We mould plastic and rubber parts for other firms and want a finished product of our own.
Our dealers ask for a cordless tracked robotic pool cleaner for private pools, handled by one person.

1. Volume is 30,000 a year. It sells as a premium product, but between equal solutions the cheaper one wins.
2. It works in chlorinated pools up to 15 m long and 3 m deep, at 6 to 34 °C, sealed to IP68, and stands in the sun between uses.
3. It cleans floors and climbs smooth walls, scrubs a path at least 280 mm wide, crosses a 15 m pool within two minutes and can change its heading on the floor.
4. One charge gives 3 hours at a mean draw of 70 W. Recharging takes at most 8 hours and is safe with wet hands, with no bare contacts.
5. With a clean filter it filters at least 10 m³ an hour, down to 60 micrometres. It takes in debris up to 10 mm thick and holds at least 2 litres of it.
6. The owner empties and rinses the filter without tools and without turning the robot over. Dirt must not fall back out when the pump stops.
7. With the filter out, a 12 mm test finger must not reach moving pump blades.
8. Dry mass is at most 13 kg. The carrying handle takes 250 N upward, for a robot hauled out full of water, and the water then drains by itself.
9. It fits a storage space of 510 x 470 x 340 mm.
10. Power, cleaning mode and charge state are at hand on the robot itself.
11. Our presses take pieces up to 500 x 400 mm in plan. Our metalwork stops at simple blanks, cut bar and small springs. Line staff assemble with hand screwdrivers, and every sealed unit must be testable before it goes in.

The designer's answer:

**What the pool asks of the robot**

1. **Load cases.**
   - At 3 m the water presses with 30 kPa. On a 160 x 108 mm box cover that is 518 N.
   - The handle takes 250 N at x = 355 mm, measured forward of the rear axle.
   - On a wall, the robot must hold up its own weight in water. I trim that to about 3 N with foam floats and a steel ballast bar.

2. **One drive motor, with water jets for steering.** A motor for each track would turn more exactly. It adds 0.7 kg, which needs about 0.7 litre more foam, as much as the whole front float, and another pair of shaft seals. So one gear motor drives the right front wheel. The right track turns the rear axle, and the rear brush tube carries the torque across to the left track.

3. **Gearing.** A 12-tooth pinion drives 54 teeth inside the wheel, so 110 rpm becomes 24 rpm. One wheel turn moves the 997 mm belt by 40 of its 98 teeth, or 407 mm. That gives 0.17 m/s, and 15 m takes 90 s.
   - The front brush needs an estimated 0.5 N m at motor speed. Climbing adds 3 N x 65 mm / 4.5, or 0.04 N m. The motor gives 1.6 N m, which leaves about 1 N m for the rear brush, shaft seals and bushings.
   - At full torque the belt pulls 1.6 x 4.5 / 0.065 = 111 N. With the belt's tension and 142 N from the gear teeth, the 33 x 28 mm bushing sees at most about 0.3 MPa.

4. **Tracks without a tensioner.** The TPU belts are moulded short, and the wheels stand 1 mm into them. This saves an idler on each side, but a worn belt must be replaced, since it can't be adjusted.

5. **Two brushes.** The rear one is 314 mm long and fills most of the width between the tracks. The front one takes a second 12-tooth gear from the same ring, so its tips move at 0.45 m/s, 2.7 times track speed. The rear flaps reach 13 mm below floor level and fold there. Three of their 14 rows are moulded already bent, and sweep less than straight ones.

**Moving the water**

6. **An axial pump.** I size it for 12 m³/h at 6 kPa, which is 20 W in the water from a 44 W shaft. At 2,800 rpm the specific speed is 2,800 x √0.0033 / 0.61^0.75, about 230. That is axial territory; a radial wheel would need a volute and suits less flow at more head. The impeller is 62 mm across.

7. **One pump, three outlets.** A second pump for steering would add 0.6 kg. Instead a servo turns a cup with one port toward the top jet or either side jet. The pump's pressure pushes the cup sideways with at most 6 kPa x 2,400 mm² = 14 N. At a friction of 0.3 and a 41 mm radius that takes 0.18 N m. If the same pressure also lifts its top against the chamber's lid with 31 N, that adds 0.25 N m. The servo is rated for 0.65 N m.
   - A side jet pushes with 1,000 x 0.0033² / 0.0016, about 7 N. The tracks grip the floor with about 0.4 x 8 = 3 N, so the nose slides round.

8. **Holding the wall.** I estimate 8 N from the suction chamber and 5 N from the top jet, which leaves at 60 degrees. They press with 12.3 N, less 3 N from the flaps. Friction of 0.4 holds 3.7 N and the jet lifts 2.5 N, against 3 N of weight. While a side jet runs, only about 2 N of grip is left, so the robot slips on a wall and should steer on the floor.

9. **A basket that lifts out of the top.** A filter opened from below would mean turning over 11.5 kg. The lid opens 100 degrees, the basket comes straight up, and a door in its floor drops the dirt.
   - Water passes a 100 micrometre sleeve, then 50 micrometre pleats. The sleeve is about 69 x 217 x 172 mm inside; less the intake neck, that leaves 2.4 litres.
   - A rubber flap on the neck shuts when the pump stops.
   - A well round the basket makes nearly all the water pass the filter. Its outlet has 18 slots, 7.3 mm wide, which keep fingers from the blades.
   - With the lid open, the top jet's spout is a second way in, about 80 mm from the blades, and a test finger is as long. Eight upright bars in the dome's spout leave gaps of 7.1 mm. They hang from its roof, and their feet stand in grooves of the jet housing, so a finger can't easily spread them.

**Keeping power dry**

10. **Battery.** Three hours at 70 W is 210 Wh. Twelve cells of 17.6 Wh give 211 Wh, with nothing left for ageing. Fourteen, as 7S2P at 25.2 V, give 246 Wh.

11. **Two sealed boxes.** The battery sits at the rear and the motors and main board ahead, so their masses balance about the middle. Each box has a 4 mm O-ring in a 3.1 mm groove, a 22% squeeze. Each motor shaft has two lip seals. The battery box has a relief valve for a failing cell.

12. **Charging through the wall.** A sealed plug would work, but its contacts are bare when it is open. A potted 60 W coil behind the dock has none, and needs at least 246 / 60 = 4.1 hours.

13. **Leads.** Those in the wet end in M12 plugs on bulkhead sockets, so both boxes are shut and leak-tested before fitting. No lead crosses the lid's hinge.

**Lifting it out**

14. **Handle path.** The handle overhangs its screws at x = 250 and 308. The front pair takes 250 x 105 / 58 = 453 N, or 226 N each. Over 8.5 mm of full 4.2 mm thread that is 2 MPa of shear, where ASA bears some 25 MPa. From the shell, 137 N goes into each front chassis tower. A lip on the handle cover bears behind the grip's rim, so both halves carry.

**Making the pieces**

- Outer skin: ASA, for the sun, with a PC window and button panel. Chassis, shroud, jet housing and side tubes: ABS. All moulded, with draft and mostly 2 to 3.5 mm walls.
- Sealed boxes and filter well: glass-filled PP, with ribs on the boxes' covers.
- Wheels and gears: acetal. Wet bushings: HDPE.
- Tracks: TPU, moulded on edge in their running shape.
- Brush tubes: extruded PVC, sawn. A channel along each locks its wrapped TPE skin, which can be changed in place.
- Flaps and basket seal: pressed EPDM.
- Metal: sawn stainless ballast, punched aluminium motor plate, punched steel cell links, coiled stainless springs.
- Bought: motors, servo, cells, coil, seals, connectors, filter fleece, screws.

**Putting it together**

1. Fit flap, suction strips, ballast and springs to the chassis.
2. Build and test the motor unit with its impeller; screw it in from below.
3. Fit filter well, shroud, jet unit and dome, then the pinion.
4. Fit the tested battery box, then brushes, wheels, tracks and covers.
5. Add side tubes, floats, rear housing with panel and dock, and the basket.
6. Build shell, lid, handle and side bands as one group; fix it with four screws from below.

For service, those four screws free the whole top. The motor unit comes out only after the rear housing, all three floats, battery box, jet unit, filter well, right front wheel and pinion.

**Check against the brief**

1. Volume: not shown; press hours for each tool and line time for each robot have to be worked out for 30,000 a year. Cost: not costed.
2. Depth, IP68 and temperature: to be tested. Chlorine: open; the springs are 304 stainless, which pits in pool water, and must become 316, and the acetal wheels and gears need a soak test. Sun: ASA suits the skin, but how hot the cells get under its dark colour must be worked out.
3. Scrubbed path 313 mm (at least 280) and crossing in 90 s (at most 120): met by calculation. Wall climbing and steering: to be tested. About 0.1 litre of trapped air would take 1 N off the 3 N of weight.
4. Running time: 3.5 hours with new cells against 3, met by calculation. Charging: 4.1 hours plus losses, to be tested. No bare contacts: met on the robot. Safe with wet hands: undecided, as the charger isn't in the model yet; its coil must be potted too, and fed at safety extra-low voltage.
5. Flow: about 11 m³/h through the filter, after some 6% leaks past it; to be tested. A dirty filter leaks more. Fineness 50 micrometres (at most 60) and 2.4 litres (at least 2): met. Debris has 12 mm of room under the strips' feet, but must fold their lips, which hang 6 mm lower: to be tested.
6. Emptying from above without tools: met. Dirt held by the flap: to be tested.
7. Finger guard: met by the gaps, 7.3 mm in the well's outlet and 7.1 mm in the dome's spout, against a finger of 12 mm. The spout's bars take about 0.3 kPa of the pump's 6 kPa, so finger guard and flow are to be tested with them in place.
8. Mass 11.5 kg of the 13 allowed: met. Handle screws: met by calculation. The handle itself may sag about 6 mm at 250 N; its stress has to be worked out, and both are to be tested. Draining, through the rear grid and eight 8 mm floor holes: to be tested.
9. Size: 462 x 425 x about 304 mm in a space of 510 x 470 x 340 mm, met.
10. Two keys and eight lights on the rear: met.
11. Piece size: met. The longest piece is 451 mm, against 500, and the chassis is 399 mm wide over its axle stubs. Wheel hubs of 29 mm would make it 401 mm, 1 mm too wide for the press, so they are 28 mm. Simple metalwork, and both boxes and the welded panel testable alone: met. Assembly with screwdrivers only: missed. The connectors' nuts need a spanner, hinge pins and shaft seals are pressed in, the brush tubes are cemented, and cells, panel and filters are welded. Will you allow this work on your line, or should these units come ready-made at a higher price?

design.py (build123d, millimetres) builds the pieces and their assembly, and ends with product, the parts list, where each made piece names the folder of its shop programs. Its other words: bodies: what moves as one, the first standing still; joins: how the copies of a body hold; joints: a tree, each at 0 in the pose drawn; after: joints that move first; holds_by: the pair that keeps a setting, or hand, or load; stops: copies that meet at the end of a range; couples: gears, screws, belts and cables; rolls: how it runs on the floor; springs: their two ends; cables: drawn only; order: each copy with the way it comes from, and how far; show: about six seconds of the product at work; comes_out: pulls right out; along: threaded on before the wire is fixed; limbs: a latch, tab or flap that bends as part of its piece; yearly: how many are made in a year; spec: the ratings, loads, sizes and flows of such a product; drives: what moves each axis. Part 1 of 4:

FILE: design.py
"""Cordless tracked pool cleaner. The origin lies on the floor under the rear axle; the front is +x."""
import math
from functools import cache

from build123d import *


# Running gear
WHEELBASE, SMALL_R, LARGE_R = 341, 39, 70  # radii over the lugs, and heights of the axles
TRACK_IN, TRACK_W, LUG_H, BELT_T, LUGS = 171, 39, 3.7, 3, 49
BELT_TEETH, TOOTH_H, LARGE_TEETH, SMALL_TEETH = 98, 3.6, 40, 21
BELT_STRETCH = 1  # the tracks are moulded short: the wheels stand this far into them and tension them with about 15 N
WHEEL_W, COVER_IN, COVER_H = 34, 206.5, 6
MODULE, PINION_TEETH, RING_TEETH, SHIFT, GEAR_W = 2, 12, 54, 0.3, 12
MESH = MODULE * (RING_TEETH - PINION_TEETH) / 2
PINION_ANGLE, BRUSH_ANGLE = 160, -50  # round the large wheel
PINION_X, PINION_Z = WHEELBASE + MESH * math.cos(math.radians(PINION_ANGLE)), LARGE_R + MESH * math.sin(math.radians(PINION_ANGLE))
BRUSH_X, BRUSH_Z = WHEELBASE + MESH * math.cos(math.radians(BRUSH_ANGLE)), LARGE_R + MESH * math.sin(math.radians(BRUSH_ANGLE))
REAR_TUBE, REAR_HALF, REAR_FIN_R, REAR_FINS = 63, 157, 52, 14
FRONT_TUBE, FRONT_HALF, FRONT_FIN_R, FRONT_FINS, BRUSH_KEY = 40, 120, 39, 12, 5
FLAP_W, SLIT, SKIN_T, REAR_FIN, FRONT_FIN = 29.5, 1.4, 2.5, (0.9, 0.7), (1.6, 1)  # fins at root and tip: under 2 N folds the rear ones
TUBE_WALL, TUBE_RIBS, TUBE_RIB, FLANGE_UNDER, SKIN_GRIP = 3, (120, 240), (3, 2.4), 1.2, 0.98
DOVETAIL, SKIN_SEAM = (2.4, 3.8, 4.5), 1  # half widths at mouth and floor, and depth, of the channel that locks a brush skin
REAR_FLOOD, FRONT_FLOOD = (20, 8), (11.3, 4.5)  # radius and diameter of the holes that flood the brush tubes
COVER_POSTS = (110, 235)  # along the line of the axles
CLIP_W, CLIP_HALF, CLIP_T, CLIP_ROOT, CLIP_SEAT = 8.3, 6, 1.8, -35, -47.85  # clips of the track covers

# Skin. A level is (z at x = 0, fall per mm of x, rear x, rear corner, widest point, front corner, front x).
WALL, SHELL_WALL, GAP, HOUSING_TILT, VENT_TOP = 2.5, 3, 0.5, 10, 100
CREASE = (259, 0.085, -24, (-13, 143), (190, 157), (369, 161), 388)
HULL = [(96, 0, -40, (-32, 158), (190, 168), (387, 169), 406), (160, 0, -35, (-27, 153), (190, 165), (381, 167), 399), CREASE, (299, 0.07, -14, (-5, 135), (190, 151), (354, 149), 373)]
FLANK = [(205, 0.42, 0, (10, 127), (190, 164), (385, 178), 400), CREASE]
STRIP = (0, 0, -16, (-9, 140), (190, 157), (358, 152), 379)
TOP_Z, SHELL_TOP = 303.3, 293.2
CAP = [(291.8, 0.052, -15, (-8, 139), (190, 156.5), (357, 151.5), 378), (299.5, 0.03, -14.5, (-7.5, 131), (190, 146), (347, 142), 367), (305.5, -0.008, -14, (-7, 100), (190, 117), (318, 112), 337)]
DISH = [(-30, TOP_Z, 0), (25, TOP_Z, 0), (80, 302.2, 1.4), (135, 296.8, 6.8), (190, 291.8, 11), (245, 288.6, 13.8)]  # top of the lid: x, height in the middle, rise to the ridge
RIDGE_Y = 127
BULGE = [(84, 0, -35, (-29, 167.2), (215, 170.2)), (130, 0, -40, (-34, 166), (205, 169)), (172, 0, -43, (-37, 164), (196, 167.5)), (216, 0.085, -43.5, (-37.5, 160), (190, 165))]
SHOULDER = (233.3, 0.145, -15, (-7, 140), (182, 156))
SEAM = [(-50, 310.5), (14, 290.5, 100), (231, 279, 2000), (430, 270)]  # middle of the teal edge of lid and handle
STRIP_HALF, STRIP_RIM, SHELL_DROP = 2.6, 5, 3.4
BEVEL_FROM, BEVEL_IN, BEVEL_ANGLE, SHOULDER_R = 239, 2, 40, 5  # the shell's bevel under the handle, and the round of the rear housing's shoulder
ARCH = [(207, 133), (358, 159, 16), (372, 132, 30), (378, 100)]  # lower edge of the shells over the track
BAND_LOW = [(-40, 239.8), (186, 207, 14), (198, 188), (317, 169)]
HOUSING_HEM = [(-70, 89.5), (24, 89.5, 60), (204, 122, 10), ARCH[0], (320.5, 152.5)]
HEM_BEVEL, HEM_BEVEL_ANGLE = [(0, 165.7), (204, 167.5)], 20  # x and y of the foot of the bevel along that hem
BAND_NOSE = (302, 233.3, 18)
LID_END = [(228, 126), (237.5, 164)]  # the seam between lid and handle
DECK = [(200, 290.6), (272, 285, 45), (318, 247, 70), (410, 235)]  # floor of the hollow under the handle, in the middle
DECK_SIDE = [(200, 298.6), (304, 299.5, 42), (334, 245, 30), (410, 235)]  # and at its shoulders
DECK_HALF, DECK_TOP, DECK_X, HOLLOW = 120, 297.6, 229.8, [(226, 121.4), (296, 121.4, 40), (332, 116, 40), (440, 116)]
SHOULDER_VENT_Y, SHOULDER_VENT_W, SHOULDER_VENT_TOP, SHOULDER_VENT_DRAFT = 113, 8, 292.5, 4  # slots let the air out of the shoulders as the robot sinks
GRIP_HALF, GRIP_CORNER, GRIP_X, GRIP_FROM, GRIP_TOP, GRIP_BEVEL = 121.5, (328, 42), 341, 284, 299, 40
GRIP = [(269, -21), (273.5, -8), (278, -2), (284, 1.6), (290, 2.5), (295, 1.7), (300, -0.5)]  # the round of the grip: z, and how far it swells into the opening
GRIP_INSIDE = [(272, -17, 3), (275.8, -7, 2.6), (279.8, -2, 2.2), (284.5, 0, 1.6), (GRIP_TOP, 0, 1.4)]  # z, swell, wall
HANDLE_LIP_T, HANDLE_LIP_H, HANDLE_LIP_HALF, HANDLE_LIP_PLAY = 2.5, 2.2, 110, 0.2  # the cover's lip behind the rim of the grip
GRIP_RIBS, GRIP_RIB, GRIP_RIB_LEAN = (-45, -15, 15, 45), 1.7, 38  # y of the ribs inside the grip, their width at the root, and the lean of their free edge
LOUVRE_ANGLE, LOUVRE_T, BAND_OUT = 48, 1.5, 164.6
JET_Z, JET_W, JET_H = 206.5, 46, 36
PUMP_X = 240
APRON_HALF, HINGE_X, HINGE_Z, HINGE_PIN, PIN_L, LID_OPEN = 80, -10, 264.6, 4, 10, 100
BAR_R, BAR_FROM, BAR_TO = 10.3, 170, (268, 245)  # the round teal bar under the apron; where it ends between the lugs, and at them
SCOOP_SLOPE, SCOOP_AT, SCOOP_FLOOR, SCOOP_FLARE, SCOOP_R = 16.5, (-14, 277), [(-25, 62.5), (104, 50)], 32, 10
GRILLE, THROAT = [(-13.5, 54, 10), (65, 46, 10)], [(-3, 37.5, 5), (58, 37.5, 5)]
GRILLE_FINS, FIN_PITCH, FIN_TOP, CROSS_BAR_X, FUNNEL_DEEP, GRILLE_DEEP = 9, 7.9, 1.5, 4, 6.5, 12.5
WINDOW = [(80, 54, 10), (16.5, 73, 3), (16.5, 103, 22), (110, 116, 500), (209, 121, 8)]
LATCH_HALF, LATCH_X, LATCH_Z, LATCH_OPEN, HOOK_Y, LEDGE_Z = 59, 224, 282, 16, 42, 274
LATCH = [(220, LATCH_HALF, 3), (241, LATCH_HALF, 25), (260, 45, 12), (263, 0, 300)]
LATCH_CROWN = [(218, 290.7, -0.5), (234, 288.8, 2.6), (250, 286, 6), (266, 282.6, 7)]  # x, height of its edges, rise of its dome
POCKET, DOME_NOTCH = (269, 54.5, 30), (263, 27)  # front, half width and slope of the finger pocket round the latch; the notch in its floor
LATCH_TAIL_Z, LATCH_SPRING_X, LATCH_SPRING = 285.4, 216, (5, 0.5)
PANEL_AT, PANEL_SLOPE, PANEL_HALF, PANEL_H, KEY_Y = (-42.5, 203), 48, 56, 28, 22
KEY, KEY_TAB, KEY_SEAT, KEY_WEB, SWITCH_H = (15, 20, 5), 1.1, 3.8, (7, 0.8), 2.5
PANEL_BOARD, PANEL_BOARD_Z, PANEL_DEEP, PANEL_LEAD_AT = (20, 98), 7.6, 11, (0, -11)
PANEL_POCKETS = [(-44, -36), (-14.5, 16.3), (36, 44)]  # room for the parts of the panel's board
PANEL_SCREW_Y, PANEL_SEAT = 42, -20  # two clips clamp the panel in the housing
PANEL_LEAD = ("+3V3", "GND", "SDA", "SCL", "KEY_POWER", "KEY_MODE")
DOCK_AT, DOCK_HALF, DOCK_H, DOCK_PROUD, COIL_V, COIL_D = (69, -166.3, 158), 28.5, 47, 1.1, -3.5, 38
DOCK_DEEP, DOCK_RAMP, DOCK_BLEND, DOCK_LIP, DOCK_SLOT, DOCK_WALL, COIL_SEAT = 6.9, 10, 8, -30, (-24, 21), 1.8, -9  # the pocket's floor: depth at its middle, and slope

# Fastenings
PILOT = {2.9: 2.4, 4.2: 3.4, 4.8: 4}  # mouths of the drafted holes for thread-forming screws
TOWERS = [(184, 133, 203, 206), (340, 128, 226, 226)]  # x, y, top of the chassis tower, foot of the shell's boss
REAR_TOWER = (15, 117, 227.5)
HANDLE_SCREWS = [(250, 135), (308, 135)]
LID_SCREWS, CHEEK_SCREW = [(75, 124), (145, 130), (218, 134)], (12, 83.8)
DUCT_SCREWS, DUCT_EAR_Z, DUCT_SLOPE = [(11, 59), (26, 58)], 262, 13.5
DUCT_FLOOR, DUCT_ROOF = [(-9, 279.5), (17, 234.5, 55), (180, 228.5)], 265  # its elbow turns the top jet up to 60 degrees
BAND_SCREWS, BAND_TAB_Y = [(110, 233), (290, 212)], 131
BRIDGE_SCREW, BRIDGE_Z, BRIDGE_HALF, BRIDGE_EAR, BRIDGE_WALL, LUG_W, LUG_FOOT = (4, 94), 254, 76.2, 4, (2.8, 6.2), 4.5, (-1, 232)
BRIDGE_PRESS = 0.02  # the bridge's glass-filled eyes bear little stretch: the grooves hold the ISO 8745 pins
TOE_X, TOE_Z, TOE_HALF = -1.5, 234.5, 55  # the toe of the hinge bridge bears on a rib of the rear housing when the open lid is pushed
APRON_Z, WINDOW_POSTS, FRAME_OPENING = 266, [(55, 109), (125, 117.4), (195, 121)], [(12, 104, 24), (110, 115, 500), (250, 121.5)]
KEEPER_SCREW, KEEPER_Z = (217, 70), 279.7

# Inside
FLOOR_Z, FLOOR_T, CHASSIS_HALF, CHEEK_IN, CHASSIS_TOP = 14, 3.5, 163.3, 159.6, 160
REAR_TUNNEL = [(-60, 95), (22, 95, 12), (54, 63, 12), (57.6, -20)]
FRONT_TUNNEL = [(324, -20), (327, 55, 10), (349, 81, 5), (420, 81)]
BRACKET_SCREWS, BRACKET_PEGS, PEG, BRACKET_Y = [(355.5, 146), (380.5, 127)], [(357, 127), (379, 146)], 4, 152
STUB, BUSHING, HUB_W, JOURNAL, SLEEVE, SLEEVE_FACE, BUSH = 28, 33, 28, 30, 34, 169.5, 18
HEX, HEX_END, GEAR_IN, GEAR_HEX, SHAFT, SEAL = 22, 136, 171, 10.5, 8, (8, 22, 7)
SHAFT_BUSH, CROSS_PIN, CROSS_PIN_Z = 12, (3, 16), 1.6
INTAKE = (91, 129, 80)  # rear x, front x, half width
WELL, PORCH, BASKET = (60.4, 173.3, 129), (26, 70, 98), (66, 162, 122)
BASKET_X, BASKET_REACH = (BASKET[0] + BASKET[1]) / 2, (BASKET[1] - BASKET[0]) / 2
WELL_TOP, PORCH_TOP, WELL_WALL, WELL_SCREWS = 222.5, 97, 3, [(73, 135), (155, 135)]
INLET_HALF, GUARD_SLOTS, GUARD_BAR, HOOD_X = 85, 18, 2, 174
SPIGOT_END, SPIGOT_WALL, SPIGOT_PLAY = 177.5, 2, 0.2  # the well's spigot in the mouth of the hood
WELL_RIB_BARS, WELL_RIB, WELL_RIB_FOOT = (3, 9, 15), 4, 52  # the guard's bars that carry a rib; its width at the top, and its lower end
BASKET_LOW, BASKET_HIGH, DOOR_Z, DOOR_HALF, CATCH_Z, CATCH_OPEN, NECK_TOP = 34, 222, 31, 110, 45, 9, 58
BASKET_RIM, SEAL_T, SEAL_LIP, EAR_Y, EAR_SEAT, EAR_TOP, HOLD_DOWN = 1.2, 1, 4.5, 64, 232, 238, 227.1
FILTER_W, FILTER_BAYS, FILTER_H, FILTER_DEEP, CAGE_TOP = (212, 68), (4, 2), 148, 7.5, 210
BAIL_Z, BAIL_L, BAIL_HALF, EYE_W = 217, 40, 70, 5
SPRING_AT, BASKET_SPRING = (BASKET_X, 100), (13.6, 0.7)
STRIP_X, STRIP_LIP, PLUG_Y, PLUG = (84, 136), 8, (-110, -55, 0, 55, 110), 4
FLOOR_DRAINS, FLOOR_DRAIN = [(68, 150), (186, 108), (312, 108), (250, 58)], 8
DRAIN_PLUGS, DRAIN_U = (-75, -25, 25, 75), 10
BALLAST_AT, BALLAST, BALLAST_PITCH, BALLAST_Z, BALLAST_HOLE = (255, 118), (100, 40, 20), 70, 30, 5  # on the left, against the drive motor on the right
FLOAT_Z, SIDE_FLOAT_Z = (182, 236.4), (98.5, 196)
SIDE_FLOAT = [(-20, 119, 3), (54, 119, 3), (54, 131.5, 3), (173, 131.5, 3), (173, 157.5, 3), (107, 157.5, 3), (107, 142, 3), (31, 142, 3), (31, 157.5, 3), (-20, 157.5, 29)]  # notched for the dock
MOTOR_BOX, BOX_LOW, BOX_TOP, BOX_WALL = (184, 344, 54), 30, 125, 3
BOX_LEGS = [(200, 38), (302, 38)]
BOX_SCREWS, CORD, GROOVE, COVER_RIBS = [(182, 57.4), (256, 64.5), (346, 57.4)], 4, 3.1, (197.5, 282.5, 318)
BARREL_END, COLLAR, DRIVE_SCREW_R, DRIVE_PCD, PUMP_PCD = 140, 11, 33.3, 35, 38
HOLDER, HOLDER_T, PUMP_PILOT, PILOT_RING, IMPELLER_Z, IMPELLER_R = (80, 92), 2, 25, 27.4, 175, 31
MAIN_BOARD, MAIN_BOARD_R, MAIN_BOARD_AT, BOARD_T = (120, 96), 10, (250, 42), 1.6
BOARD_HOLES = (108, 84)
MAIN_PLUGS = {"battery": (52, 22), "servo": (54, -16), "pump": (6, 41), "pump hall": (34, 41), "drive": (6, -41), "drive hall": (34, -41)}
BATTERY_PLUGS = {"main": (57.5, 24), "panel": (25, 27), "coil": (-62, 24), "cells": (28, -22), "taps": (-8, -25)}
SHROUD_LOW, SHROUD_TOP, JET_TOP, JET_R, DOME_X, DOME_TOP = 168, 184, 229, 44, 218, 276.5
DOME_LEAN, LEAD_NOTCH_X, DOME_VENT = 14, 245, 5
JET_POSTS, STUB_END, TUBE_END, SERVO_Z, SPLINE, SPLINE_TEETH = [(195, 47.5), (276, 41)], 54, 142, 241, 5.9, 25
SPOUT_BARS, SPOUT_PITCH, SPOUT_BAR, SPOUT_FOOT = 8, 8.66, (2.4, 6), (2, 1.1)  # upright bars in the spout: width at the roof and depth; setback and length of their feet
SPOUT_X, SPOUT_HALF, SPOUT_TOP, PORT_HALF = 167.3, 40.5, 269, 45  # the diverter's port and the riser's mouth each span twice PORT_HALF degrees
SOCKET, SOCKET_FACE, PLUG_SEAT, PLUG_BEND, PLUG_ARM, NUT_H = 16, 10, 1.5, 26, 29, 5  # M12 connectors; the sockets have an M16 x 1.5 thread
MOTOR_SOCKETS = {"main": (300, 22, 90), "servo": (300, -22, -90)}  # x, y, and the way that the plug points
BATTERY_BOX, BATTERY_LOW, BATTERY_TOP = (-20, 48, 90), 100, 180
BATTERY_SCREWS, BATTERY_SIDE_SCREWS, BATTERY_EARS = [(-4, 100.5), (28, 100.5)], [(-28, 33), (56, 33)], [(43, 110), (-12, 110)]
GALLERY_X, GALLERY, GALLERY_TOP, VALVE_Y, BATTERY_RIBS = 31, (23, 152), 198, 31, (-8, 6)
BATTERY_SOCKETS = {"main": (GALLERY_X, 62, 70), "panel": (GALLERY_X, 0, 140), "coil": (GALLERY_X, -62, -70)}
CELL_PAD, CELL_PAD_X = (24, 140, 6), 4.3
BATTERY_BOARD, BATTERY_BOARD_U, LINK_W, LINK_T, LINK_HOLE = (146, 69.8), 26, 32, 0.3, 3
CELL_D, CELL_L, CELL_PITCH, CELL_X, CELL_Z, SERIES = 21.2, 70.4, 22.8, 8.3, 105, 7

DECK_Z, COVER_Z = FLOOR_Z + FLOOR_T, BOX_TOP + 3
CUT, KEEP = Mode.SUBTRACT, Mode.INTERSECT
RIGHT, LEFT = -1, 1
SIDES = (RIGHT, LEFT)
SIDE_VIEW = Plane.XZ  # sketches are (x, z); depth runs along -y
FAR = 600


def tan(degrees):
    return math.tan(math.radians(degrees))


def polar(r, degrees):
    return r * math.cos(math.radians(degrees)), r * math.sin(math.radians(degrees))


def height(line, x):
    """The height of a line of (x, z) points at x."""
    a, b = next((a, b) for a, b in zip(line, line[1:]) if x <= b[0])
    return a[1] + (b[1] - a[1]) * (x - a[0]) / (b[0] - a[0])


def outline(points, inset=0.0, z=0.0, plane=Plane.XY):
    """A closed outline through (u, v) or (u, v, corner radius), moved inward by inset."""
    spots = [Vector(p[0], p[1], z) for p in points]
    hand = math.copysign(1, sum(a.X * b.Y - b.X * a.Y for a, b in zip(spots, spots[1:] + spots[:1])))
    corners = []
    for k, p in enumerate(points):
        a, b = (spots[k] - spots[k - 1]).normalized(), (spots[(k + 1) % len(spots)] - spots[k]).normalized()
        turn = math.atan2(a.cross(b).Z, a.dot(b))
        inward = Vector(-a.Y - b.Y, a.X + b.X).normalized() * hand
        tip, convex = spots[k] + inward * (inset / math.cos(turn / 2)), math.copysign(1, turn * hand)
        r = max(p[2] - inset * convex, 0.3) if len(p) > 2 and p[2] else 0
        run = r * math.tan(abs(turn) / 2)
        corners.append((tip - a * run, tip + inward * (convex * r * (1 / math.cos(turn / 2) - 1)), tip + b * run, r))
    edges = []
    for (start, mid, end, r), after in zip(corners, corners[1:] + corners[:1]):
        if r:
            edges.append(Edge.make_three_point_arc(*(plane.from_local_coords(v) for v in (start, mid, end))))
        if (after[0] - end).length > 1e-6:
            edges.append(Edge.make_line(plane.from_local_coords(end), plane.from_local_coords(after[0])))
    return Wire(edges)


def rect(u0, u1, v0, v1, r=0):
    return [(u0, v0, r), (u1, v0, r), (u1, v1, r), (u0, v1, r)]


def centred(u, v, w, h, r=0):
    return rect(u - w / 2, u + w / 2, v - h / 2, v + h / 2, r)


def both(half):
    """An outline that is symmetric about v = 0, from its half."""
    return [(p[0], -p[1], *p[2:]) for p in half if p[1]][::-1] + list(half)


def pairs(points):
    return [(p[0], side * p[1], *p[2:]) for p in points for side in SIDES]


def prism(points, z0, z1, draft=1.0, inset=0.0, plane=Plane.XY):
    """An outline at z0, drawn to z1 and narrowing on its way by the draft."""
    if not draft:
        return Solid.extrude(Face(outline(points, inset, z0, plane)), plane.z_dir * (z1 - z0))
    return Solid.make_loft([outline(points, inset, z0, plane), outline(points, inset + abs(z1 - z0) * tan(draft), z1, plane)], True)


def slab(profile, y0=-FAR, y1=FAR, draft=0.0, inset=0.0):
    """A side profile of (x, z), drawn across from y0 to y1."""
    return prism(profile, -y0, -y1, draft, inset, SIDE_VIEW)


def below(line, rise=0.0):
    """All that lies under a line of (x, z)."""
    return slab([(p[0], p[1] + rise, *p[2:]) for p in line] + [(line[-1][0], -FAR), (line[0][0], -FAR)])


def block(x0, x1, y0, y1, z0, z1):
    return Solid.make_box(abs(x1 - x0), abs(y1 - y0), abs(z1 - z0), Plane((min(x0, x1), min(y0, y1), min(z0, z1))))


def turned(profile, u=0.0, v=0.0, plane=Plane.XY):
    """A profile of (radius, z) revolved about the normal of the plane through (u, v)."""
    return Solid.revolve(Face(outline(profile, plane=Plane.XZ)), 360, Axis.Z).transform_shape(Plane(plane.location * Pos(u, v)).reverse_transform)


def pin(u, v, d, z0, z1, draft=0.6, plane=Plane.XY):
    """A round of diameter d at z0, narrowing toward z1 by the draft."""
    return turned([(0, z0), (d / 2, z0), (d / 2 - abs(z1 - z0) * tan(draft), z1), (0, z1)], u, v, plane)


def boss(u, v, screw, root, tip, plane=Plane.XY):
    """A drafted boss for a thread-forming screw."""
    return pin(u, v, 2.1 * screw + 2 * abs(tip - root) * tan(0.6), root, tip, 0.6, plane)


def pilot(u, v, screw, mouth, floor, plane=Plane.XY):
    return pin(u, v, PILOT[screw], mouth, floor, 0.6, plane)


def clear(u, v, screw, z0, z1, plane=Plane.XY):
    return pin(u, v, screw + 0.6, z0, z1, 0, plane)


def put(shape, place):
    """The shape, rebuilt at that place."""
    return shape.transform_shape(Plane(place).reverse_transform)


def level(z, fall):
    return Plane((0, 0, z), x_dir=(1, 0, -fall), z_dir=(fall, 0, 1))


def on_level(half, z, fall, inset=0.0):
    stretch = math.hypot(1, fall)
    return outline([(p[0] * stretch, *p[1:]) for p in both(half)], inset, 0, level(z, fall))


def hull_half(row):
    _, _, rear, rear_corner, widest, front_corner, front = row
    return [(rear, 0, 700), (*rear_corner, 44), (*widest, 1400), (*front_corner, 48), (front, 0, 450)]


def bulge_half(row):
    _, _, rear, rear_corner, (x, y) = row
    return [(rear, 0, 900), (*rear_corner, 36), (x, y, 6), (x + 22, y - 24, 6)]


def lofted(rows, half, inset=0.0, drop=0.0, ruled=False):
    return Solid.make_loft([on_level(half(row), row[0] - drop, row[1], inset) for row in rows], ruled)


def under_arches(rows, half):
    """All that lies under a face through cross curves, each (x, heights of its evenly spaced control points)."""
    def section(x, heights):
        points = [Vector(x, half * (2 * k / (len(heights) - 1) - 1), z) for k, z in enumerate(heights)]
        corners = [points[-1], Vector(x, half, 200), Vector(x, -half, 200), points[0]]
        return Wire([Edge.make_bezier(*points), *(Edge.make_line(a, b) for a, b in zip(corners, corners[1:]))])

    return Solid.make_loft([section(*row) for row in rows])


# ---------------------------------------------------------------- skin

def shell_bevel(t=0.0):
    """What is taken off the shell's upper edge under the handle, t deeper."""
    fall = (height(SEAM, BEVEL_FROM) - SEAM[-1][1]) / (SEAM[-1][0] - BEVEL_FROM)
    edge = SEAM[-1][1] + fall * SEAM[-1][0] - SHELL_DROP - 1.3 * t
    cone = Solid.make_loft([on_level(hull_half(HULL[-1]), edge + rise, fall, BEVEL_IN + rise * tan(BEVEL_ANGLE)) for rise in (-16, 8)], True)
    return prism(rect(BEVEL_FROM - t, FAR, -FAR, FAR), -14, 6, 0, plane=level(edge, fall)).cut(cone) & block(BEVEL_FROM - t, FAR, -FAR, FAR, 0, FAR)


def deck(t=0.0):
    """All that lies t under the floor of the hollow beneath the handle, which sweeps up into two shoulders."""
    def section(y):
        share = (y / DECK_HALF) ** 4
        line = [tuple(a + (b - a) * share for a, b in zip(middle, side)) for middle, side in zip(DECK, DECK_SIDE)]
        return outline([*line, (line[-1][0], 200), (line[0][0], 200)], 1.1 * t, -y, SIDE_VIEW)

    return Solid.make_loft([section(y) for y in range(-128, 129, 32)])


def latch_pocket(t=0.0):
    front, half, slope = POCKET
    return prism(rect(190, front, -half, half, 16), LEDGE_Z - 0.8 * t, 304, -slope, -0.7 * t)


def shell_body(t=0.0):
    """The upper shell as a solid, t inside its skin."""
    hump = prism(grip_opening(max(swell for _, swell in GRIP), DECK_X - 0.5), 268 - t, DECK_TOP - t, 0.8, 0.4 + 0.85 * t)
    hollow = prism(both(HOLLOW), 310, 225, 9, -t - 40 * tan(9)).cut(deck(t))
    hull = lofted(HULL, hull_half, t, 0.3 * t) & below(SEAM, -SHELL_DROP - t) & block(-FAR, FAR, -FAR, FAR, 0, SHELL_TOP - t)
    return hull.cut(shell_bevel(t)).fuse(hump).cut(hollow).cut(latch_pocket(t))


def dome_notch():
    return prism(rect(200, DOME_NOTCH[0], -DOME_NOTCH[1], DOME_NOTCH[1], 12), LEDGE_Z - 3, LEDGE_Z + 1, 0)


def shoulder_vent(side):
    """A slot up the rear wall of a shoulder, behind the lid's edge."""
    return prism(centred(DECK_X, side * SHOULDER_VENT_Y, 4 * SHELL_WALL, SHOULDER_VENT_W), LEDGE_Z - 4, SHOULDER_VENT_TOP, SHOULDER_VENT_DRAFT)


def tab_half(x, z):
    """Half the thickness of a band's tab at its screw."""
    return 1.8 - (height(SEAM, x) - SHELL_DROP - 1 - z) * tan(0.55)


def band_profile():
    return [(-40, CREASE[0] + 40 * CREASE[1]), *BAND_LOW, BAND_NOSE]


def shell_hem():
    """All that lies under the shell's lower edge."""
    return slab([(-90, CREASE[0] + 90 * CREASE[1]), (-90, 40), (460, 40), (460, ARCH[-1][1]), *ARCH[:0:-1], (321, height(ARCH, 321)), BAND_LOW[-1], BAND_NOSE])


@cache
def make_shell():
    with BuildPart() as shell:
        add(shell_body())
        add(shell_body(SHELL_WALL), mode=CUT)
        add(shell_hem(), mode=CUT)
        add(prism(both([(2, 125, 32), (DECK_X - 0.2, 141, 6)]), 310, 262, 1), mode=CUT)  # mouth of the basket bay
        add(prism(rect(-40, 20, -APRON_HALF - 1.6, APRON_HALF + 1.6), 310, 250, 0.6), mode=CUT)  # notch for the lid's apron
        add(prism(rect(LATCH_X - 7, 242, -POCKET[1], POCKET[1], 2), LEDGE_Z - 2.4, LEDGE_Z, 0))  # ledges that the latch hooks under
        add([dome_notch(), *[shoulder_vent(side) for side in SIDES]], mode=CUT)
        add([prism(rect(LATCH_X + 1, LATCH_X + 10, y - 6, y + 6, 1), LEDGE_Z - 6, LEDGE_Z + 1, 0) for y in (-HOOK_Y, HOOK_Y)], mode=CUT)
        for x, y, _, foot in pairs(TOWERS):  # hollow bosses that reach down to the chassis towers
            top = height(SEAM, x) - SHELL_DROP - 0.6
            add(turned([(0, foot), (5, foot), (5.2, foot + 16), (7, foot + 20), (8.2, top), (0, top)], x, y).cut(shell_bevel(0.5)))
            if x < BEVEL_FROM:
                add(prism(centred(x - 3, y + math.copysign(2.5, y), 16, 13, 3), top - 2, top, 0))
            add([pin(x, y, 11, top + 2, foot + 21, 1), pilot(x, y, 4.8, foot, foot + 17)], mode=CUT)
        for x, z in BAND_SCREWS:  # slotted tabs for the bands
            for side in SIDES:
                top = height(SEAM, x) - SHELL_DROP - 1
                add(prism(centred(x, side * (BAND_TAB_Y + 1.2), 18, 3.6), top, z - 5, 0.55))
                add(slab([(x - 1.9, z - 9), (x + 1.9, z - 9), (x + 1.7, z + 1.7, 1.6), (x - 1.7, z + 1.7, 1.6)], side * (BAND_TAB_Y - 3), side * (BAND_TAB_Y + 6)), mode=CUT)
        for x, y in pairs([BRIDGE_SCREW]):
            top = height(SEAM, x) - SHELL_DROP - 1
            add(prism(centred(x - 3, y, 17, 14, 4), SHELL_TOP - 0.5, top - 1.5, 1) & below(SEAM, -SHELL_DROP - 0.5))
            add(pin(x, y, 10.6, top, BRIDGE_Z, 1))
            add([pilot(x, y, 4.2, BRIDGE_Z, BRIDGE_Z + 13), pin(x, y, 5, top + 4, BRIDGE_Z + 15, 1)], mode=CUT)
        for x, y in pairs(HANDLE_SCREWS):
            seat = height(SEAM, x) - STRIP_HALF - 0.4
            add(pin(x, y, 12, seat - 4, seat, 0))
            add(clear(x, y, 4.2, seat - 6, seat + 1), mode=CUT)
    return shell.part


def bulge_body(t=0.0):
    """The rear housing as a solid, t inside its skin."""
    belly = lofted(BULGE, bulge_half, t, 0.6 * t)
    shoulder = Solid.make_loft([on_level(bulge_half(BULGE[-1]), BULGE[-1][0] - 0.6 * t, BULGE[-1][1], t), on_level(bulge_half(SHOULDER), SHOULDER[0] - t, SHOULDER[1], 0.5 * t)], True)
    flank = lofted(FLANK, hull_half, t, 0.1 * t, True) & slab([(186, 90), (340, 90), (340, 200), (186, 200)])
    notch = Solid.make_loft([outline(rect(-40, PANEL_H - 0.8, -PANEL_HALF + 0.8, PANEL_HALF - 0.8), -t - 1, -2 - t, panel_plane()), outline(rect(-40, PANEL_H + 30, -PANEL_HALF - 25, PANEL_HALF + 25), -t, 24, panel_plane())], True)
    body, crease = belly.fuse(shoulder).solid(), level(BULGE[-1][0] - 0.6 * t, BULGE[-1][1])
    edges = body.edges().filter_by(lambda edge: abs(crease.to_local_coords(edge @ 0.5).Z) < 0.01)
    return body.fillet(SHOULDER_R - t, edges).fuse(flank).cut(notch)


def panel_plane():
    """The face of the button panel: u runs up the slope from its lower edge, v along y."""
    run, rise = polar(1, PANEL_SLOPE)
    return Plane((PANEL_AT[0], 0, PANEL_AT[1]), x_dir=(run, 0, rise), z_dir=(-rise, 0, run))


def dock_plane():
    """The face of the charger dock on the right flank."""
    return Plane(Pos(DOCK_AT) * Rot(90 - 2.5, 0, 0) * Rot(0, -1, 2))


def dock_outline():
    return [(-DOCK_HALF + 1, -DOCK_H + 3, 8), (0, -DOCK_H, 60), (DOCK_HALF - 1, -DOCK_H + 3, 8), (DOCK_HALF, DOCK_H - 4, 5), (0, DOCK_H + 1, 30), (-DOCK_HALF, DOCK_H - 4, 5)]


def housing_side():
    """The rear housing's outline, seen from the side."""
    return slab([*HOUSING_HEM, (BAND_LOW[-1][0] - GAP, BAND_LOW[-1][1] - GAP), (BAND_LOW[2][0], BAND_LOW[2][1] - GAP), (BAND_LOW[1][0] - GAP, BAND_LOW[1][1] - GAP, 14), (170, 215), (-70, 250)])


def hem_bevels():
    """What is taken off the lower edge of each flank of the rear housing."""
    section = lambda y, z, side: [(side * (y + rise * tan(HEM_BEVEL_ANGLE)), z + rise) for rise in (-2, 10)] + [(side * (y + 6), z - 2)]
    return [Solid.make_loft([outline(section(y, height(HOUSING_HEM[1:3], x), side), 0, x, Plane.YZ) for x, y in HEM_BEVEL], True) for side in SIDES]


def slanted(points, z, start, end):
    """An outline at height z, carried from start to end along the rear housing's line of draw."""
    slant = Vector(-tan(HOUSING_TILT), 0, 1)
    return Solid.extrude(Face(outline(points, 0, z)).moved(Pos(slant * start)), slant * (end - start))


def housing_bay():
    return slanted(both([(2, 124, 30), (330, 152)]), 232, -120, 20)


def housing_lugs():
    """The outline of each lug that sits on a chassis tower, and the place of its screw."""
    return [(centred(x, y + math.copysign(reach / 2 - 7, y), 15, reach, 4), x, y, z) for tower, reach in ((REAR_TOWER, 22), (TOWERS[0][:3], 28)) for x, y, z in pairs([tower])]


def dock_hole():
    return put(prism(dock_outline(), 5, -8, 4, 0.8), dock_plane().location)


def rear_vent():
    return prism([(80, -92), (VENT_TOP, -79, 4), (VENT_TOP, 79, 4), (80, 92)], -120, -20, 0, plane=Plane((0, 0, 0), x_dir=(0, 0, 1), z_dir=(1, 0, 0)))


@cache
def make_rear_housing():
    with BuildPart() as housing:
        add(bulge_body())
        add(bulge_body(SHELL_WALL), mode=CUT)
        add(slanted(rect(TOE_X + 0.2, TOE_X + 2.6, -TOE_HALF, TOE_HALF), TOE_Z + 1.8, -4.5, 0))
        add(housing_side(), mode=KEEP)
        add(housing_bay(), mode=CUT)
        add([rear_vent(), *hem_bevels()], mode=CUT)
        slant = Vector(-tan(HOUSING_TILT), 0, 1)
        add(Solid.extrude(Face(outline(centred(PANEL_H / 2 + 1, 0, PANEL_BOARD[0] + 6.4, PANEL_BOARD[1] + 4.4, 2), 0, -2, panel_plane())).moved(Pos(slant * 0.5)), slant * -6), mode=CUT)
        add(dock_hole(), mode=CUT)
        for lug, x, y, z in housing_lugs():
            add(slanted(lug, z, 0, 3))
            add(slanted(centred(x + 0.2, y, 6, 5.6, 2.7), z, -1, 4), mode=CUT)
        add([slanted(centred(x + 0.8, y, 10, 9, 4), z, 3, 8) for x, y, z in pairs([REAR_TOWER])], mode=CUT)  # seats of the screw heads
        add([slab([(178, 212), (178, height(BAND_LOW, 178)), *BAND_LOW[1:3], (205, 212)], side * 141.8, side * 159, 0, -0.3) for side in SIDES], mode=CUT)  # the lugs clear the bands
    return housing.part


def band_floor(t=0.0):
    """All that lies inboard of the floor of the right band's louvres, t behind it."""
    return prism(rect(-300, 400, -200, 200), -t, -200, 0, plane=Plane((50, -141.5, 242), x_dir=(1, -0.055, 0), z_dir=(-0.055, -1, -0.09)))


def louvre_lines():
    """Where each louvre crosses the height of the jets: close at the rear, wider toward the front."""
    spots, x = [], 8.0
    while x < 358:
        spots.append(x)
        x += 5.6 if x < 120 else min(5.6 + (x - 120) * 0.06, 12)
    return spots


def band_room(t):
    run = 1 / tan(LOUVRE_ANGLE)
    start = louvre_lines()[0] - 2.5
    plain = slab([(-80, 150), (start - 55 * run, 150), (start + 75 * run, 280), (-80, 280)])
    return (lofted(FLANK, hull_half, t, -0.2, True) & plain).fuse(band_floor(t) - plain)


def band_end():
    """What is cut from the right band at the rear, for the hinge of the lid."""
    return prism([(-40, 225), (-80, 225), (-58, 253.2), (-APRON_HALF - 1.6, 253.6), (-APRON_HALF - 1.6, 270), (-40, 270)], -60, 30, 0, plane=Plane.YZ)


@cache
def make_right_band():
    run = 1 / tan(LOUVRE_ANGLE)
    profile = band_profile()
    with BuildPart() as band:
        add(slab(profile, -50, -BAND_OUT, 0.55, -0.6))
        gaps = []
        for a, b in zip(louvre_lines(), louvre_lines()[1:]):
            a, b = a + LOUVRE_T / 2, b - LOUVRE_T / 2
            gaps.append(slab([(a - 50 * run, JET_Z - 50), (b - 50 * run, JET_Z - 50), (b + 65 * run, JET_Z + 65), (a + 65 * run, JET_Z + 65)], -170, -120, 0.6))
        field = slab(profile, -170, -120, 0.6, 1.9)
        jet = slab(centred(PUMP_X - 3, JET_Z + 2, JET_W, JET_H, 9), -170, -120, 0.6, -0.5)
        field = field.cut(band_floor().cut(jet))
        add([piece for gap in gaps for piece in (gap & field or Compound()).solids()], mode=CUT)
        add(lofted(FLANK, hull_half, ruled=True), mode=KEEP)
        add(band_room(WALL), mode=CUT)
        for x, z in BAND_SCREWS:
            tip, root = BAND_TAB_Y + 1.2 + tab_half(x, z), 140.8 + 0.055 * (x - 50) + 0.09 * (z - 242)
            add(boss(x, z, 2.9, root, tip, SIDE_VIEW))
            add(pilot(x, z, 2.9, tip, root - 0.3, SIDE_VIEW), mode=CUT)
        add(band_end(), mode=CUT)
    return band.part


def make_left_band():
    with BuildPart() as band:
        add(make_right_band())
        mirror(about=Plane.XZ, mode=Mode.REPLACE)
    return band.part


def cap_body(t=0.0):
    return lofted(CAP, hull_half, 0.7 * t, t)


def dish(t=0.0):
    """All that lies t under the lid's top, which falls toward the latch between two raised sides."""
    half = RIDGE_Y + 43
    return under_arches([(x, [z - t + sign * rise * (half / RIDGE_Y) ** 4 for sign in (1, -1, 1, -1, 1)]) for x, z, rise in DISH], half)


def lid_body(t=0.0):
    return cap_body(t) & dish(t)


def lid_side(gap):
    """All that lies behind the seam between lid and handle."""
    return prism(both([(-80, LID_END[-1][1]), *[(x + gap, y) for x, y in LID_END[::-1]]]), 200, 320, 0)


def scoop_plane():
    run, rise = polar(1, SCOOP_SLOPE)
    return Plane((SCOOP_AT[0], 0, SCOOP_AT[1]), x_dir=(run, 0, rise), z_dir=(-rise, 0, run))


def scoop(t=0.0):
    """The hollow at the rear of the lid in which the top jet opens."""
    across, high = Plane(scoop_plane().origin, x_dir=scoop_plane().z_dir, z_dir=scoop_plane().x_dir), 45
    return Solid.make_loft([outline(both([(0, half, SCOOP_R), (high, half + high * tan(SCOOP_FLARE))]), -t, u, across) for u, half in SCOOP_FLOOR], True)


def apron(t0, t1, low=APRON_Z, half=APRON_HALF):
    """The lid's rear wall, from t0 to t1 behind its face."""
    lean = lambda z: -20.5 + (z - APRON_Z) * tan(LID_OPEN - 90)
    return slab([(lean(low) + t0, low), (lean(low) + t1, low), (lean(TOP_Z) + t1, TOP_Z - 0.4), (lean(TOP_Z) + t0, TOP_Z - 0.4)], -half, half)


def scoop_floor(x):
    return SCOOP_AT[1] + (x - SCOOP_AT[0]) * tan(SCOOP_SLOPE)


def on_scoop(half, rise, inset=0.0):
    """An outline on the slope of the scoop's floor, that far above it."""
    return on_level(half, scoop_floor(0) + rise, -tan(SCOOP_SLOPE), inset)


def scoop_layer(low, high):
    """All that lies between two heights over the scoop's floor."""
    return Solid.make_loft([on_scoop([(-150, 200), (250, 200)], rise) for rise in (low, high)], True)


@cache
def make_lid_cover():
    screws = [(x, y, height(SEAM, x) + 0.1, TOP_Z) for x, y in [*LID_SCREWS, CHEEK_SCREW]] + [(*KEEPER_SCREW, KEEPER_Z, TOP_Z)]
    screws += [(x, y, DUCT_EAR_Z + WALL, scoop_floor(x) - WALL) for x, y in DUCT_SCREWS]
    posts = [boss(x, y, 2.9, TOP_Z + 2, mouth).cut(pilot(x, y, 2.9, mouth, floor)) for x, y, mouth, floor in pairs(screws)]
    forks = [prism(centred(LATCH_X - 1.4, side * (LATCH_HALF + 3), 9.4, 3.2), 295, KEEPER_Z, 1) for side in SIDES]  # of the latch
    with BuildPart() as cover:
        add(lid_body())
        add(lid_body(WALL).cut(*posts, *forks), mode=CUT)
        add(below(SEAM, STRIP_HALF).cut(*posts, *forks), mode=CUT)
        add([part & below(SEAM, STRIP_HALF) for part in posts + forks])
        add(lid_side(-GAP), mode=KEEP)
        add(scoop(WALL).cut(apron(-60, 1, 200)) & block(-19, 100, 0.6 - APRON_HALF, APRON_HALF - 0.6, APRON_Z, FAR) & dish(1))
        add(apron(0, WALL) & prism(rect(HINGE_X - BAR_R, 20, 0.05 - APRON_HALF, APRON_HALF - 0.05), APRON_Z - 1, TOP_Z - 1.4, 0.6))
        add(slab([(LATCH_X - 2.2, KEEPER_Z - 1), (LATCH_X + 2.2, KEEPER_Z - 1), (LATCH_X + 2.1, LATCH_Z + 2.1, 2), (LATCH_X - 2.1, LATCH_Z + 2.1, 2)], -LATCH_HALF - 6, LATCH_HALF + 6), mode=CUT)
        add(scoop(), mode=CUT)
        add(prism(both(WINDOW), 284, 310, 0, -0.2), mode=CUT)
        add(prism(both(GRILLE), 268, 310, 0, -0.3), mode=CUT)
        add(prism(rect(LATCH[0][0] - 2, 240, -LATCH_HALF - GAP, LATCH_HALF + GAP, 3), 280, 310, 0), mode=CUT)
    return cover.part


@cache
def make_window():
    plan, beside_scoop = both(WINDOW), block(0, 150, -90, 90, 250, 320)
    outside = prism(plan, 270, 310, 0, -6).cut(prism(plan, 270, 310, 0))
    with BuildPart() as window:  # it follows the dish of the lid; its flange lies under the cover
        add(prism(plan, 275, 308, 0, -3) & dish())
        add([dish(WALL + 2), outside & beside_scoop], mode=CUT)
        add(outside.cut(dish(WALL)), mode=CUT)
        add(prism(plan, 270, 310, 0, 1.5).fuse(beside_scoop) & dish(WALL), mode=CUT)
    return window.part


def funnel(t=0.0):
    """The mouth of the top jet, t outside its face."""
    return Solid.make_loft([on_scoop(GRILLE, 0.4 - 1.2 * t, 2.4 - t), on_scoop(THROAT, -FUNNEL_DEEP - 0.6 * t, -t), on_scoop(THROAT, -GRILLE_DEEP, -0.7 * t - 0.3)], True)


@cache
def make_grille():
    plan, under = both(GRILLE), -WALL / scoop_plane().z_dir.Z
    fin = lambda y, rise: on_scoop([(-20, 0.9 - abs(rise + FUNNEL_DEEP) * tan(1.5)), (70, 0.9 - abs(rise + FUNNEL_DEEP) * tan(1.5))], rise).moved(Pos(Y=y))
    fins = [Solid.make_loft([fin((k - GRILLE_FINS // 2) * FIN_PITCH, rise) for rise in (-FIN_TOP, -FUNNEL_DEEP, -GRILLE_DEEP)], True) for k in range(GRILLE_FINS)]
    bar = prism(centred(CROSS_BAR_X, 0, 1.8, 100), 274, 284, 0.6) & scoop_layer(-FUNNEL_DEEP, -3)
    with BuildPart() as grille:
        add([prism(plan, 274, 310, 0.6) & scoop_layer(under, 0.4), funnel(2.2)])
        add(prism(plan, 260, 310, 0, -2.2) & scoop_layer(under - 1.3, under))  # flange under the cover
        add(funnel().cut(*fins, bar), mode=CUT)
    return grille.part


def duct_shaft(t=0.0):
    """The upright end of the lid's duct under the grille, t outside its bore."""
    wall, half, _ = THROAT[1]
    plan = rect(DUCT_FLOOR[0][0] - 10, wall + 0.3 + t, -half - 0.3 - t, half + 0.3 + t, 3 + t)
    return prism(plan, DUCT_EAR_Z, 220, 0.6).fuse(prism(plan, DUCT_EAR_Z, 300, 0.6)) if t else prism(plan, 300, 220, 0.6, -0.2)


def duct_body(t=0.0):
    """The lid's duct from the dome to the grille, t outside its bore."""
    rear, front, (wall, half, _) = DUCT_FLOOR[0][0], DUCT_FLOOR[-1][0], THROAT[1]
    section = lambda x, side, roof: outline([(0.5 - side, 220), (side - 0.5, 220), (side, roof, 5), (-side, roof, 5)], -t, x, Plane.YZ)
    run = Solid.make_loft([section(wall - 4, half - 0.9, DUCT_ROOF), section(front + 5, SPOUT_HALF - 2.3, SPOUT_TOP - 2.2)], True)
    return run.fuse(duct_shaft(t)) & slab([*DUCT_FLOOR, (front, 299), (rear, 299)], inset=-t)


@cache
def make_lid_duct():
    (x0, y0), (x1, _) = DUCT_SCREWS
    with BuildPart() as duct:  # its rim clamps the grille
        add([duct_body(2), prism(rect(x0 - 6, x1 + 6, -y0 - 5, y0 + 5, 4), DUCT_EAR_Z, DUCT_EAR_Z + WALL, 0)])
        add([duct_body(), scoop_layer(-GRILLE_DEEP, 60), *[clear(x, y, 2.9, DUCT_EAR_Z - 1, DUCT_EAR_Z + 3) for x, y in pairs(DUCT_SCREWS)]], mode=CUT)
        add(behind_spout(GAP), mode=KEEP)
    return duct.part


def bridge_gap():
    """The room between the two lugs of the hinge bridge."""
    return prism(rect(-40, 40, -BRIDGE_HALF, BRIDGE_HALF), 275, 230, 0.6, LUG_W)


def bridge_face(t=0.0):
    """All that lies t or more behind the face of the wall under the hinge, which is recessed behind the ends of the bands."""
    return lofted(FLANK, hull_half, BRIDGE_WALL[0] + t, ruled=True)


def over_shoulder(rise):
    """All that lies that far or more over the rear housing's shoulder."""
    return prism(rect(-60, 60, -120, 120), rise, 60, 0, plane=level(*SHOULDER[:2]))

@cache
def make_hinge_bridge():
    x, y = BRIDGE_SCREW
    eye, between, foot = 4.2, rect(-40, 40, -BRIDGE_HALF, BRIDGE_HALF), BRIDGE_Z - BRIDGE_EAR
    wall = bridge_face().cut(bridge_face(BRIDGE_WALL[1] - BRIDGE_WALL[0])) & block(-40, 20, -90, 90, 220, BRIDGE_Z)  # the open lid lies on its top
    lug = [(-8, LUG_FOOT[1]), LUG_FOOT, (x + 5, foot), (x + 4.9, BRIDGE_Z), (x + 3, HINGE_Z + 6, 6), (HINGE_X - eye, HINGE_Z + eye + 1, 4), (HINGE_X - eye, HINGE_Z - eye, 4),
           (HINGE_X + 3, HINGE_Z - eye), (HINGE_X + 7, HINGE_Z - 2), (HINGE_X + BAR_R + 0.4, HINGE_Z - 2, 1), (HINGE_X + BAR_R + 0.2, HINGE_Z - 5), (HINGE_X + 6, BRIDGE_Z), (-20, BRIDGE_Z)]
    with BuildPart() as bridge:
        add(slab(lug).cut(bridge_gap()) & bridge_face(1).fuse(block(-40, 40, -90, 90, BRIDGE_Z, FAR)))  # hooks round the lid's bar
        add([wall, prism(rect(-20, TOE_X, -TOE_HALF, TOE_HALF), TOE_Z - 1, TOE_Z + 3, 0) & bridge_face(1)])
        add(over_shoulder(0.3), mode=KEEP)
        add(prism(between, BRIDGE_Z, 275, 0.6).fuse(prism(between, BRIDGE_Z, 230, 0.6)), mode=KEEP)
        for side in SIDES:
            add(prism(rect(x - 9, x + 5, side * (BRIDGE_HALF - 2), side * (y + 5), 1), BRIDGE_Z, foot, 1))
            add(clear(x, side * y, 4.2, foot - 1, BRIDGE_Z + 1), mode=CUT)
        add(pin(HINGE_X, HINGE_Z, HINGE_PIN - BRIDGE_PRESS, -90, 90, 0, SIDE_VIEW), mode=CUT)
    return bridge.part


def latch_crown(t=0.0):
    """All that lies t under the domed face of the latch."""
    return under_arches([(x, [z - t + share * rise for share in (0, 0, 8 / 3, 0, 0)]) for x, z, rise in LATCH_CROWN], LATCH_HALF + 3)


@cache
def make_latch():
    rear, barb, top = LATCH[0][0], LEDGE_Z - 2.55, 296
    hook = [(LATCH_X + 1.2, top), (LATCH_X + 4.1, top), (LATCH_X + 3.6, barb - 4.4), (LATCH_X + 2.2, barb - 4.4), (LATCH_X - 1, barb - 0.6), (LATCH_X - 1, barb), (LATCH_X + 1.2, barb)]
    with BuildPart() as latch:
        add(prism(both(LATCH), 278, top, 0, -1).cut(latch_crown(WALL)))
        add(block(rear, rear + WALL, -12, 12, LATCH_TAIL_Z, top))
        for side in SIDES:
            add(prism(centred(LATCH_X + 0.3, side * (LATCH_HALF - 1), 6.4, 4), top, LATCH_Z - 2.2, 0.8))
            add(slab(hook, side * (HOOK_Y - 5), side * (HOOK_Y + 5)) & prism(centred(LATCH_X, side * HOOK_Y, 20, 9.2), top, barb - 5, 0.6))
        add(latch_crown() & prism(both(LATCH), barb - 5, top, 0.6, -0.15), mode=KEEP)
        add([block(LATCH_SPRING_X - 3, rear + 1, -12, 12, LATCH_TAIL_Z, top) & dish(WALL + 0.05), pin(LATCH_SPRING_X, 0, 3.6, LATCH_TAIL_Z, LATCH_TAIL_Z - 1)])
        add([pin(LATCH_X, LATCH_Z, 3.9, side * (LATCH_HALF - 1.5), side * (LATCH_HALF + 5), 0, SIDE_VIEW) for side in SIDES])
    return latch.part


@cache
def make_latch_keeper():
    x, y = KEEPER_SCREW
    with BuildPart() as keeper:
        add([prism(rect(LATCH_SPRING_X - 4, LATCH_X - 4.6, -y - 4, y + 4, 1), KEEPER_Z - WALL, KEEPER_Z, 0), pin(LATCH_SPRING_X, 0, 3.6, KEEPER_Z, KEEPER_Z + 1)])
        add([prism(rect(LATCH_SPRING_X - 4, LATCH_X + 3.4, side * (LATCH_HALF + 0.8), side * (y + 4), 1), KEEPER_Z - WALL, KEEPER_Z, 0) for side in SIDES])
        add([clear(x, side * y, 2.9, KEEPER_Z - 3, KEEPER_Z + 1) for side in SIDES], mode=CUT)
    return keeper.part


def edge_tray():
    """The teal edge that lid frame and handle grip share: a floor along the seam with an upstanding rim."""
    plan = both(hull_half(STRIP))
    solid = (prism(plan, 260, 310, 0.6) & below(SEAM, STRIP_HALF)).cut(below(SEAM, -STRIP_HALF))
    return solid.cut(prism(plan, 260, 310, 0, STRIP_RIM).cut(below(SEAM, -0.2)))


def frame_opening():
    half = APRON_HALF - 3.4
    return prism(both([(-40, half), (FRAME_OPENING[0][0], half), *FRAME_OPENING]), 310, 250, 0.6, -0.3)


def hinge_bar(end, half):
    """The round bar under the apron."""
    at = lambda r, a: Vector(HINGE_X + polar(r, a)[0], -half, HINGE_Z + polar(r, a)[1])
    arcs = [Edge.make_three_point_arc(at(r, BAR_FROM), at(r, (BAR_FROM + end) / 2), at(r, end)) for r in (BAR_R, BAR_R - WALL)]
    return Solid.extrude(Face(Wire([*arcs, *(Edge.make_line(at(BAR_R - WALL, a), at(BAR_R, a)) for a in (BAR_FROM, end))])), (0, 2 * half, 0)) & block(-FAR, FAR, -FAR, FAR, 0, APRON_Z - 0.2)


@cache
def make_lid_frame():
    cheek, top = APRON_HALF - 1.7, APRON_Z - 0.2
    width = prism(centred(0, 0, 80, 2 * cheek + 4.3), 298, 250, 0.55)
    plate = slab([(HINGE_X - 4, HINGE_Z - 7.6), (HINGE_X + 5, HINGE_Z - 7, 4), (6, 284), (6.5, 292), (-12.4, 297.4), (-19, top), (-19, HINGE_Z - 3)])  # cheeks with the hinge eyes
    with BuildPart() as frame:
        add(edge_tray())
        add(lid_side(-GAP), mode=KEEP)
        add(plate & width)
        add(frame_opening(), mode=CUT)
        add([hinge_bar(BAR_TO[0], BRIDGE_HALF - LUG_W - 1.5), hinge_bar(BAR_TO[1], APRON_HALF + 5) & width])
        add([apron(-20, WALL + 0.2, top, APRON_HALF + 1), scoop(WALL + 0.2) & block(-FAR, FAR, -FAR, FAR, 280, FAR)], mode=CUT)
        add(pin(HINGE_X, HINGE_Z, HINGE_PIN + 0.2, -90, 90, 0, SIDE_VIEW), mode=CUT)
        for x, y in pairs([*LID_SCREWS, CHEEK_SCREW]):
            z = height(SEAM, x)
            add(pin(x, y, 9, z - 2.9, z + 0.1, 0))
            add([clear(x, y, 2.9, z - 4, z + 1), pin(x, y, 6.6, z + 0.1, z + 2, -1)], mode=CUT)
        add([prism(centred(x, y, 2.2, 4.4), height(SEAM, x) - 2, TOP_Z, 0.6) & dish(WALL + 2) for x, y in pairs(WINDOW_POSTS)])  # press the window up
    return frame.part


def grip_opening(swell=0.0, rear=190):
    """The opening of the handle; the grip swells into it four times as far at the front as at the sides."""
    half = GRIP_HALF - swell / 4
    return both([(rear, half), (GRIP_CORNER[0] - swell, half, GRIP_CORNER[1]), (GRIP_X - swell, 0, 500)])


def grip_bevel(t=0.0):
    """The dark bevel over the grip, t behind its face."""
    return prism(grip_opening(), GRIP_TOP, 312, -GRIP_BEVEL, -1.3 * t)


def grip_start(gap=0.0):
    """All that lies ahead of the ends of the teal grip."""
    return slab([(GRIP_FROM + gap - 2, 250), (FAR, 250), (FAR, 320), (GRIP_FROM + gap + 4, 320)])


def handle_lip():
    """The lip by which the cover bears on the rim of the grip, so that both carry the robot."""
    plan, seat, inset = both(hull_half(STRIP)), height(SEAM, GRIP_X) + STRIP_HALF + 2, STRIP_RIM + HANDLE_LIP_PLAY
    ring = prism(plan, seat, 265, 0.6, inset).cut(prism(plan, seat, 265, -0.6, inset + HANDLE_LIP_T), below(SEAM, STRIP_HALF - HANDLE_LIP_H))
    return ring & prism(rect(GRIP_X, FAR, -HANDLE_LIP_HALF, HANDLE_LIP_HALF), seat, 265)


@cache
def make_handle_cover():
    walls = prism(grip_opening(), GRIP_TOP + 1, 265, 0.6, -WALL - 0.6).cut(grip_start())  # behind the shell's shoulders
    with BuildPart() as cover:
        add(cap_body())
        add([grip_bevel(), block(-FAR, LID_END[0][0] - 13, -FAR, FAR, 0, FAR)], mode=CUT)
        fillet(cover.edges().filter_by(lambda edge: min((edge @ 0).Z, (edge @ 1).Z) > GRIP_TOP + 1), 4)
        add(cap_body(WALL + 0.2).cut(grip_bevel(WALL), walls), mode=CUT)
        add([below(SEAM, STRIP_HALF), lid_side(GAP), prism(grip_opening(), GRIP_TOP + 1, 265, 0.6, -0.4)], mode=CUT)
        add(handle_lip())
        for x, y in pairs(HANDLE_SCREWS):
            z = height(SEAM, x) + 0.1
            add(boss(x, y, 4.2, TOP_Z, z) & cap_body(1))
            add(pilot(x, y, 4.2, z, TOP_Z) & cap_body(2.2), mode=CUT)
        add([pin(x, y, 3, 280, 310, 0) for x, y in pairs([(355, 80), (330, 112)])], mode=CUT)  # air vents
    return cover.part


def grip_face(rows, ruled=False):
    return Solid.make_loft([outline(grip_opening(swell), -wall, z) for z, swell, wall in rows], ruled)


def grip_ribs():
    """Ribs from the floor of the grip to its wall, which keep the wall under the cover's edge."""
    low, top = GRIP_INSIDE[0][0], GRIP_TOP - 1
    room = prism(grip_opening(), top, low, -GRIP_RIB_LEAN, -2).cut(grip_face([(z, swell, wall - 0.5) for z, swell, wall in GRIP_INSIDE], True))
    return [prism(rect(GRIP_FROM, FAR, y - GRIP_RIB / 2, y + GRIP_RIB / 2), low, top, 0.55) & room for y in GRIP_RIBS]


@cache
def make_handle_grip():
    with BuildPart() as grip:
        add(edge_tray())
        add([lid_side(GAP), prism(grip_opening(), 265, 310, 0, -0.3).cut(grip_start(0.4))], mode=CUT)
        add((grip_face(GRIP_INSIDE, True) & grip_start(0.4)).cut(below(SEAM, -1.5)))
        add(grip_face([(z, swell, 0) for z, swell in GRIP]) & grip_start(0.4), mode=CUT)
        add(grip_ribs())
        for x, y in pairs(HANDLE_SCREWS):
            z = height(SEAM, x)
            add(pin(x, y, 10, z - 3, z + 0.1, 0))
            add(clear(x, y, 4.2, z - 4, z + 1), mode=CUT)
    return grip.part


# ---------------------------------------------------------------- tracks and wheels
# Wheels and covers are drawn about z, which points outward on the robot.

AXLES = math.hypot(WHEELBASE, LARGE_R - SMALL_R)
RISE = math.degrees(math.atan2(LARGE_R - SMALL_R, WHEELBASE))  # of the line of the axles; the top run climbs twice as fast
BELT_IN, BELT_LINE = LUG_H + BELT_T, LUG_H + BELT_T / 2  # depths under the lugs' tips


def teardrop(under, z):
    """The outline of a track, that far under its lugs' tips, with the line of the axles along x."""
    small, large = SMALL_R - under, LARGE_R - under
    at = lambda x, r, a: Vector(x, 0, z) + Vector(*polar(r, a))
    a = 90 + RISE
    return Wire([Edge.make_line(at(0, small, -a), at(AXLES, large, -a)), Edge.make_three_point_arc(at(AXLES, large, -a), at(AXLES, large, 0), at(AXLES, large, a)),
                 Edge.make_line(at(AXLES, large, a), at(0, small, a)), Edge.make_three_point_arc(at(0, small, a), at(0, small, 180), at(0, small, -a))])


def drop_solid(*steps):
    """A teardrop through (depth under the lugs, z) steps."""
    return Solid.make_loft([teardrop(*s) for s in steps], True)


def belt_runs():
    """The lengths of the belt's middle line: round the large wheel, along one run, round the small wheel."""
    return (LARGE_R - BELT_LINE) * math.radians(180 + 2 * RISE), WHEELBASE, (SMALL_R - BELT_LINE) * math.radians(180 - 2 * RISE)


def along_belt(share):
    """The place on the belt's middle line, from under the large wheel forward; its x points out of the loop."""
    large, run, small = belt_runs()
    s, a = share * (large + small + 2 * run), 90 + RISE
    if s < large:
        return Pos(AXLES) * Rot(Z=-a + 2 * a * s / large) * Pos(LARGE_R - BELT_LINE)
    if s < large + run:
        return Pos(AXLES) * Rot(Z=a) * Pos(LARGE_R - BELT_LINE, s - large)
    if s < large + run + small:
        return Rot(Z=a + (360 - 2 * a) * (s - large - run) / small) * Pos(SMALL_R - BELT_LINE)
    return Rot(Z=-a) * Pos(SMALL_R - BELT_LINE, s - large - run - small)
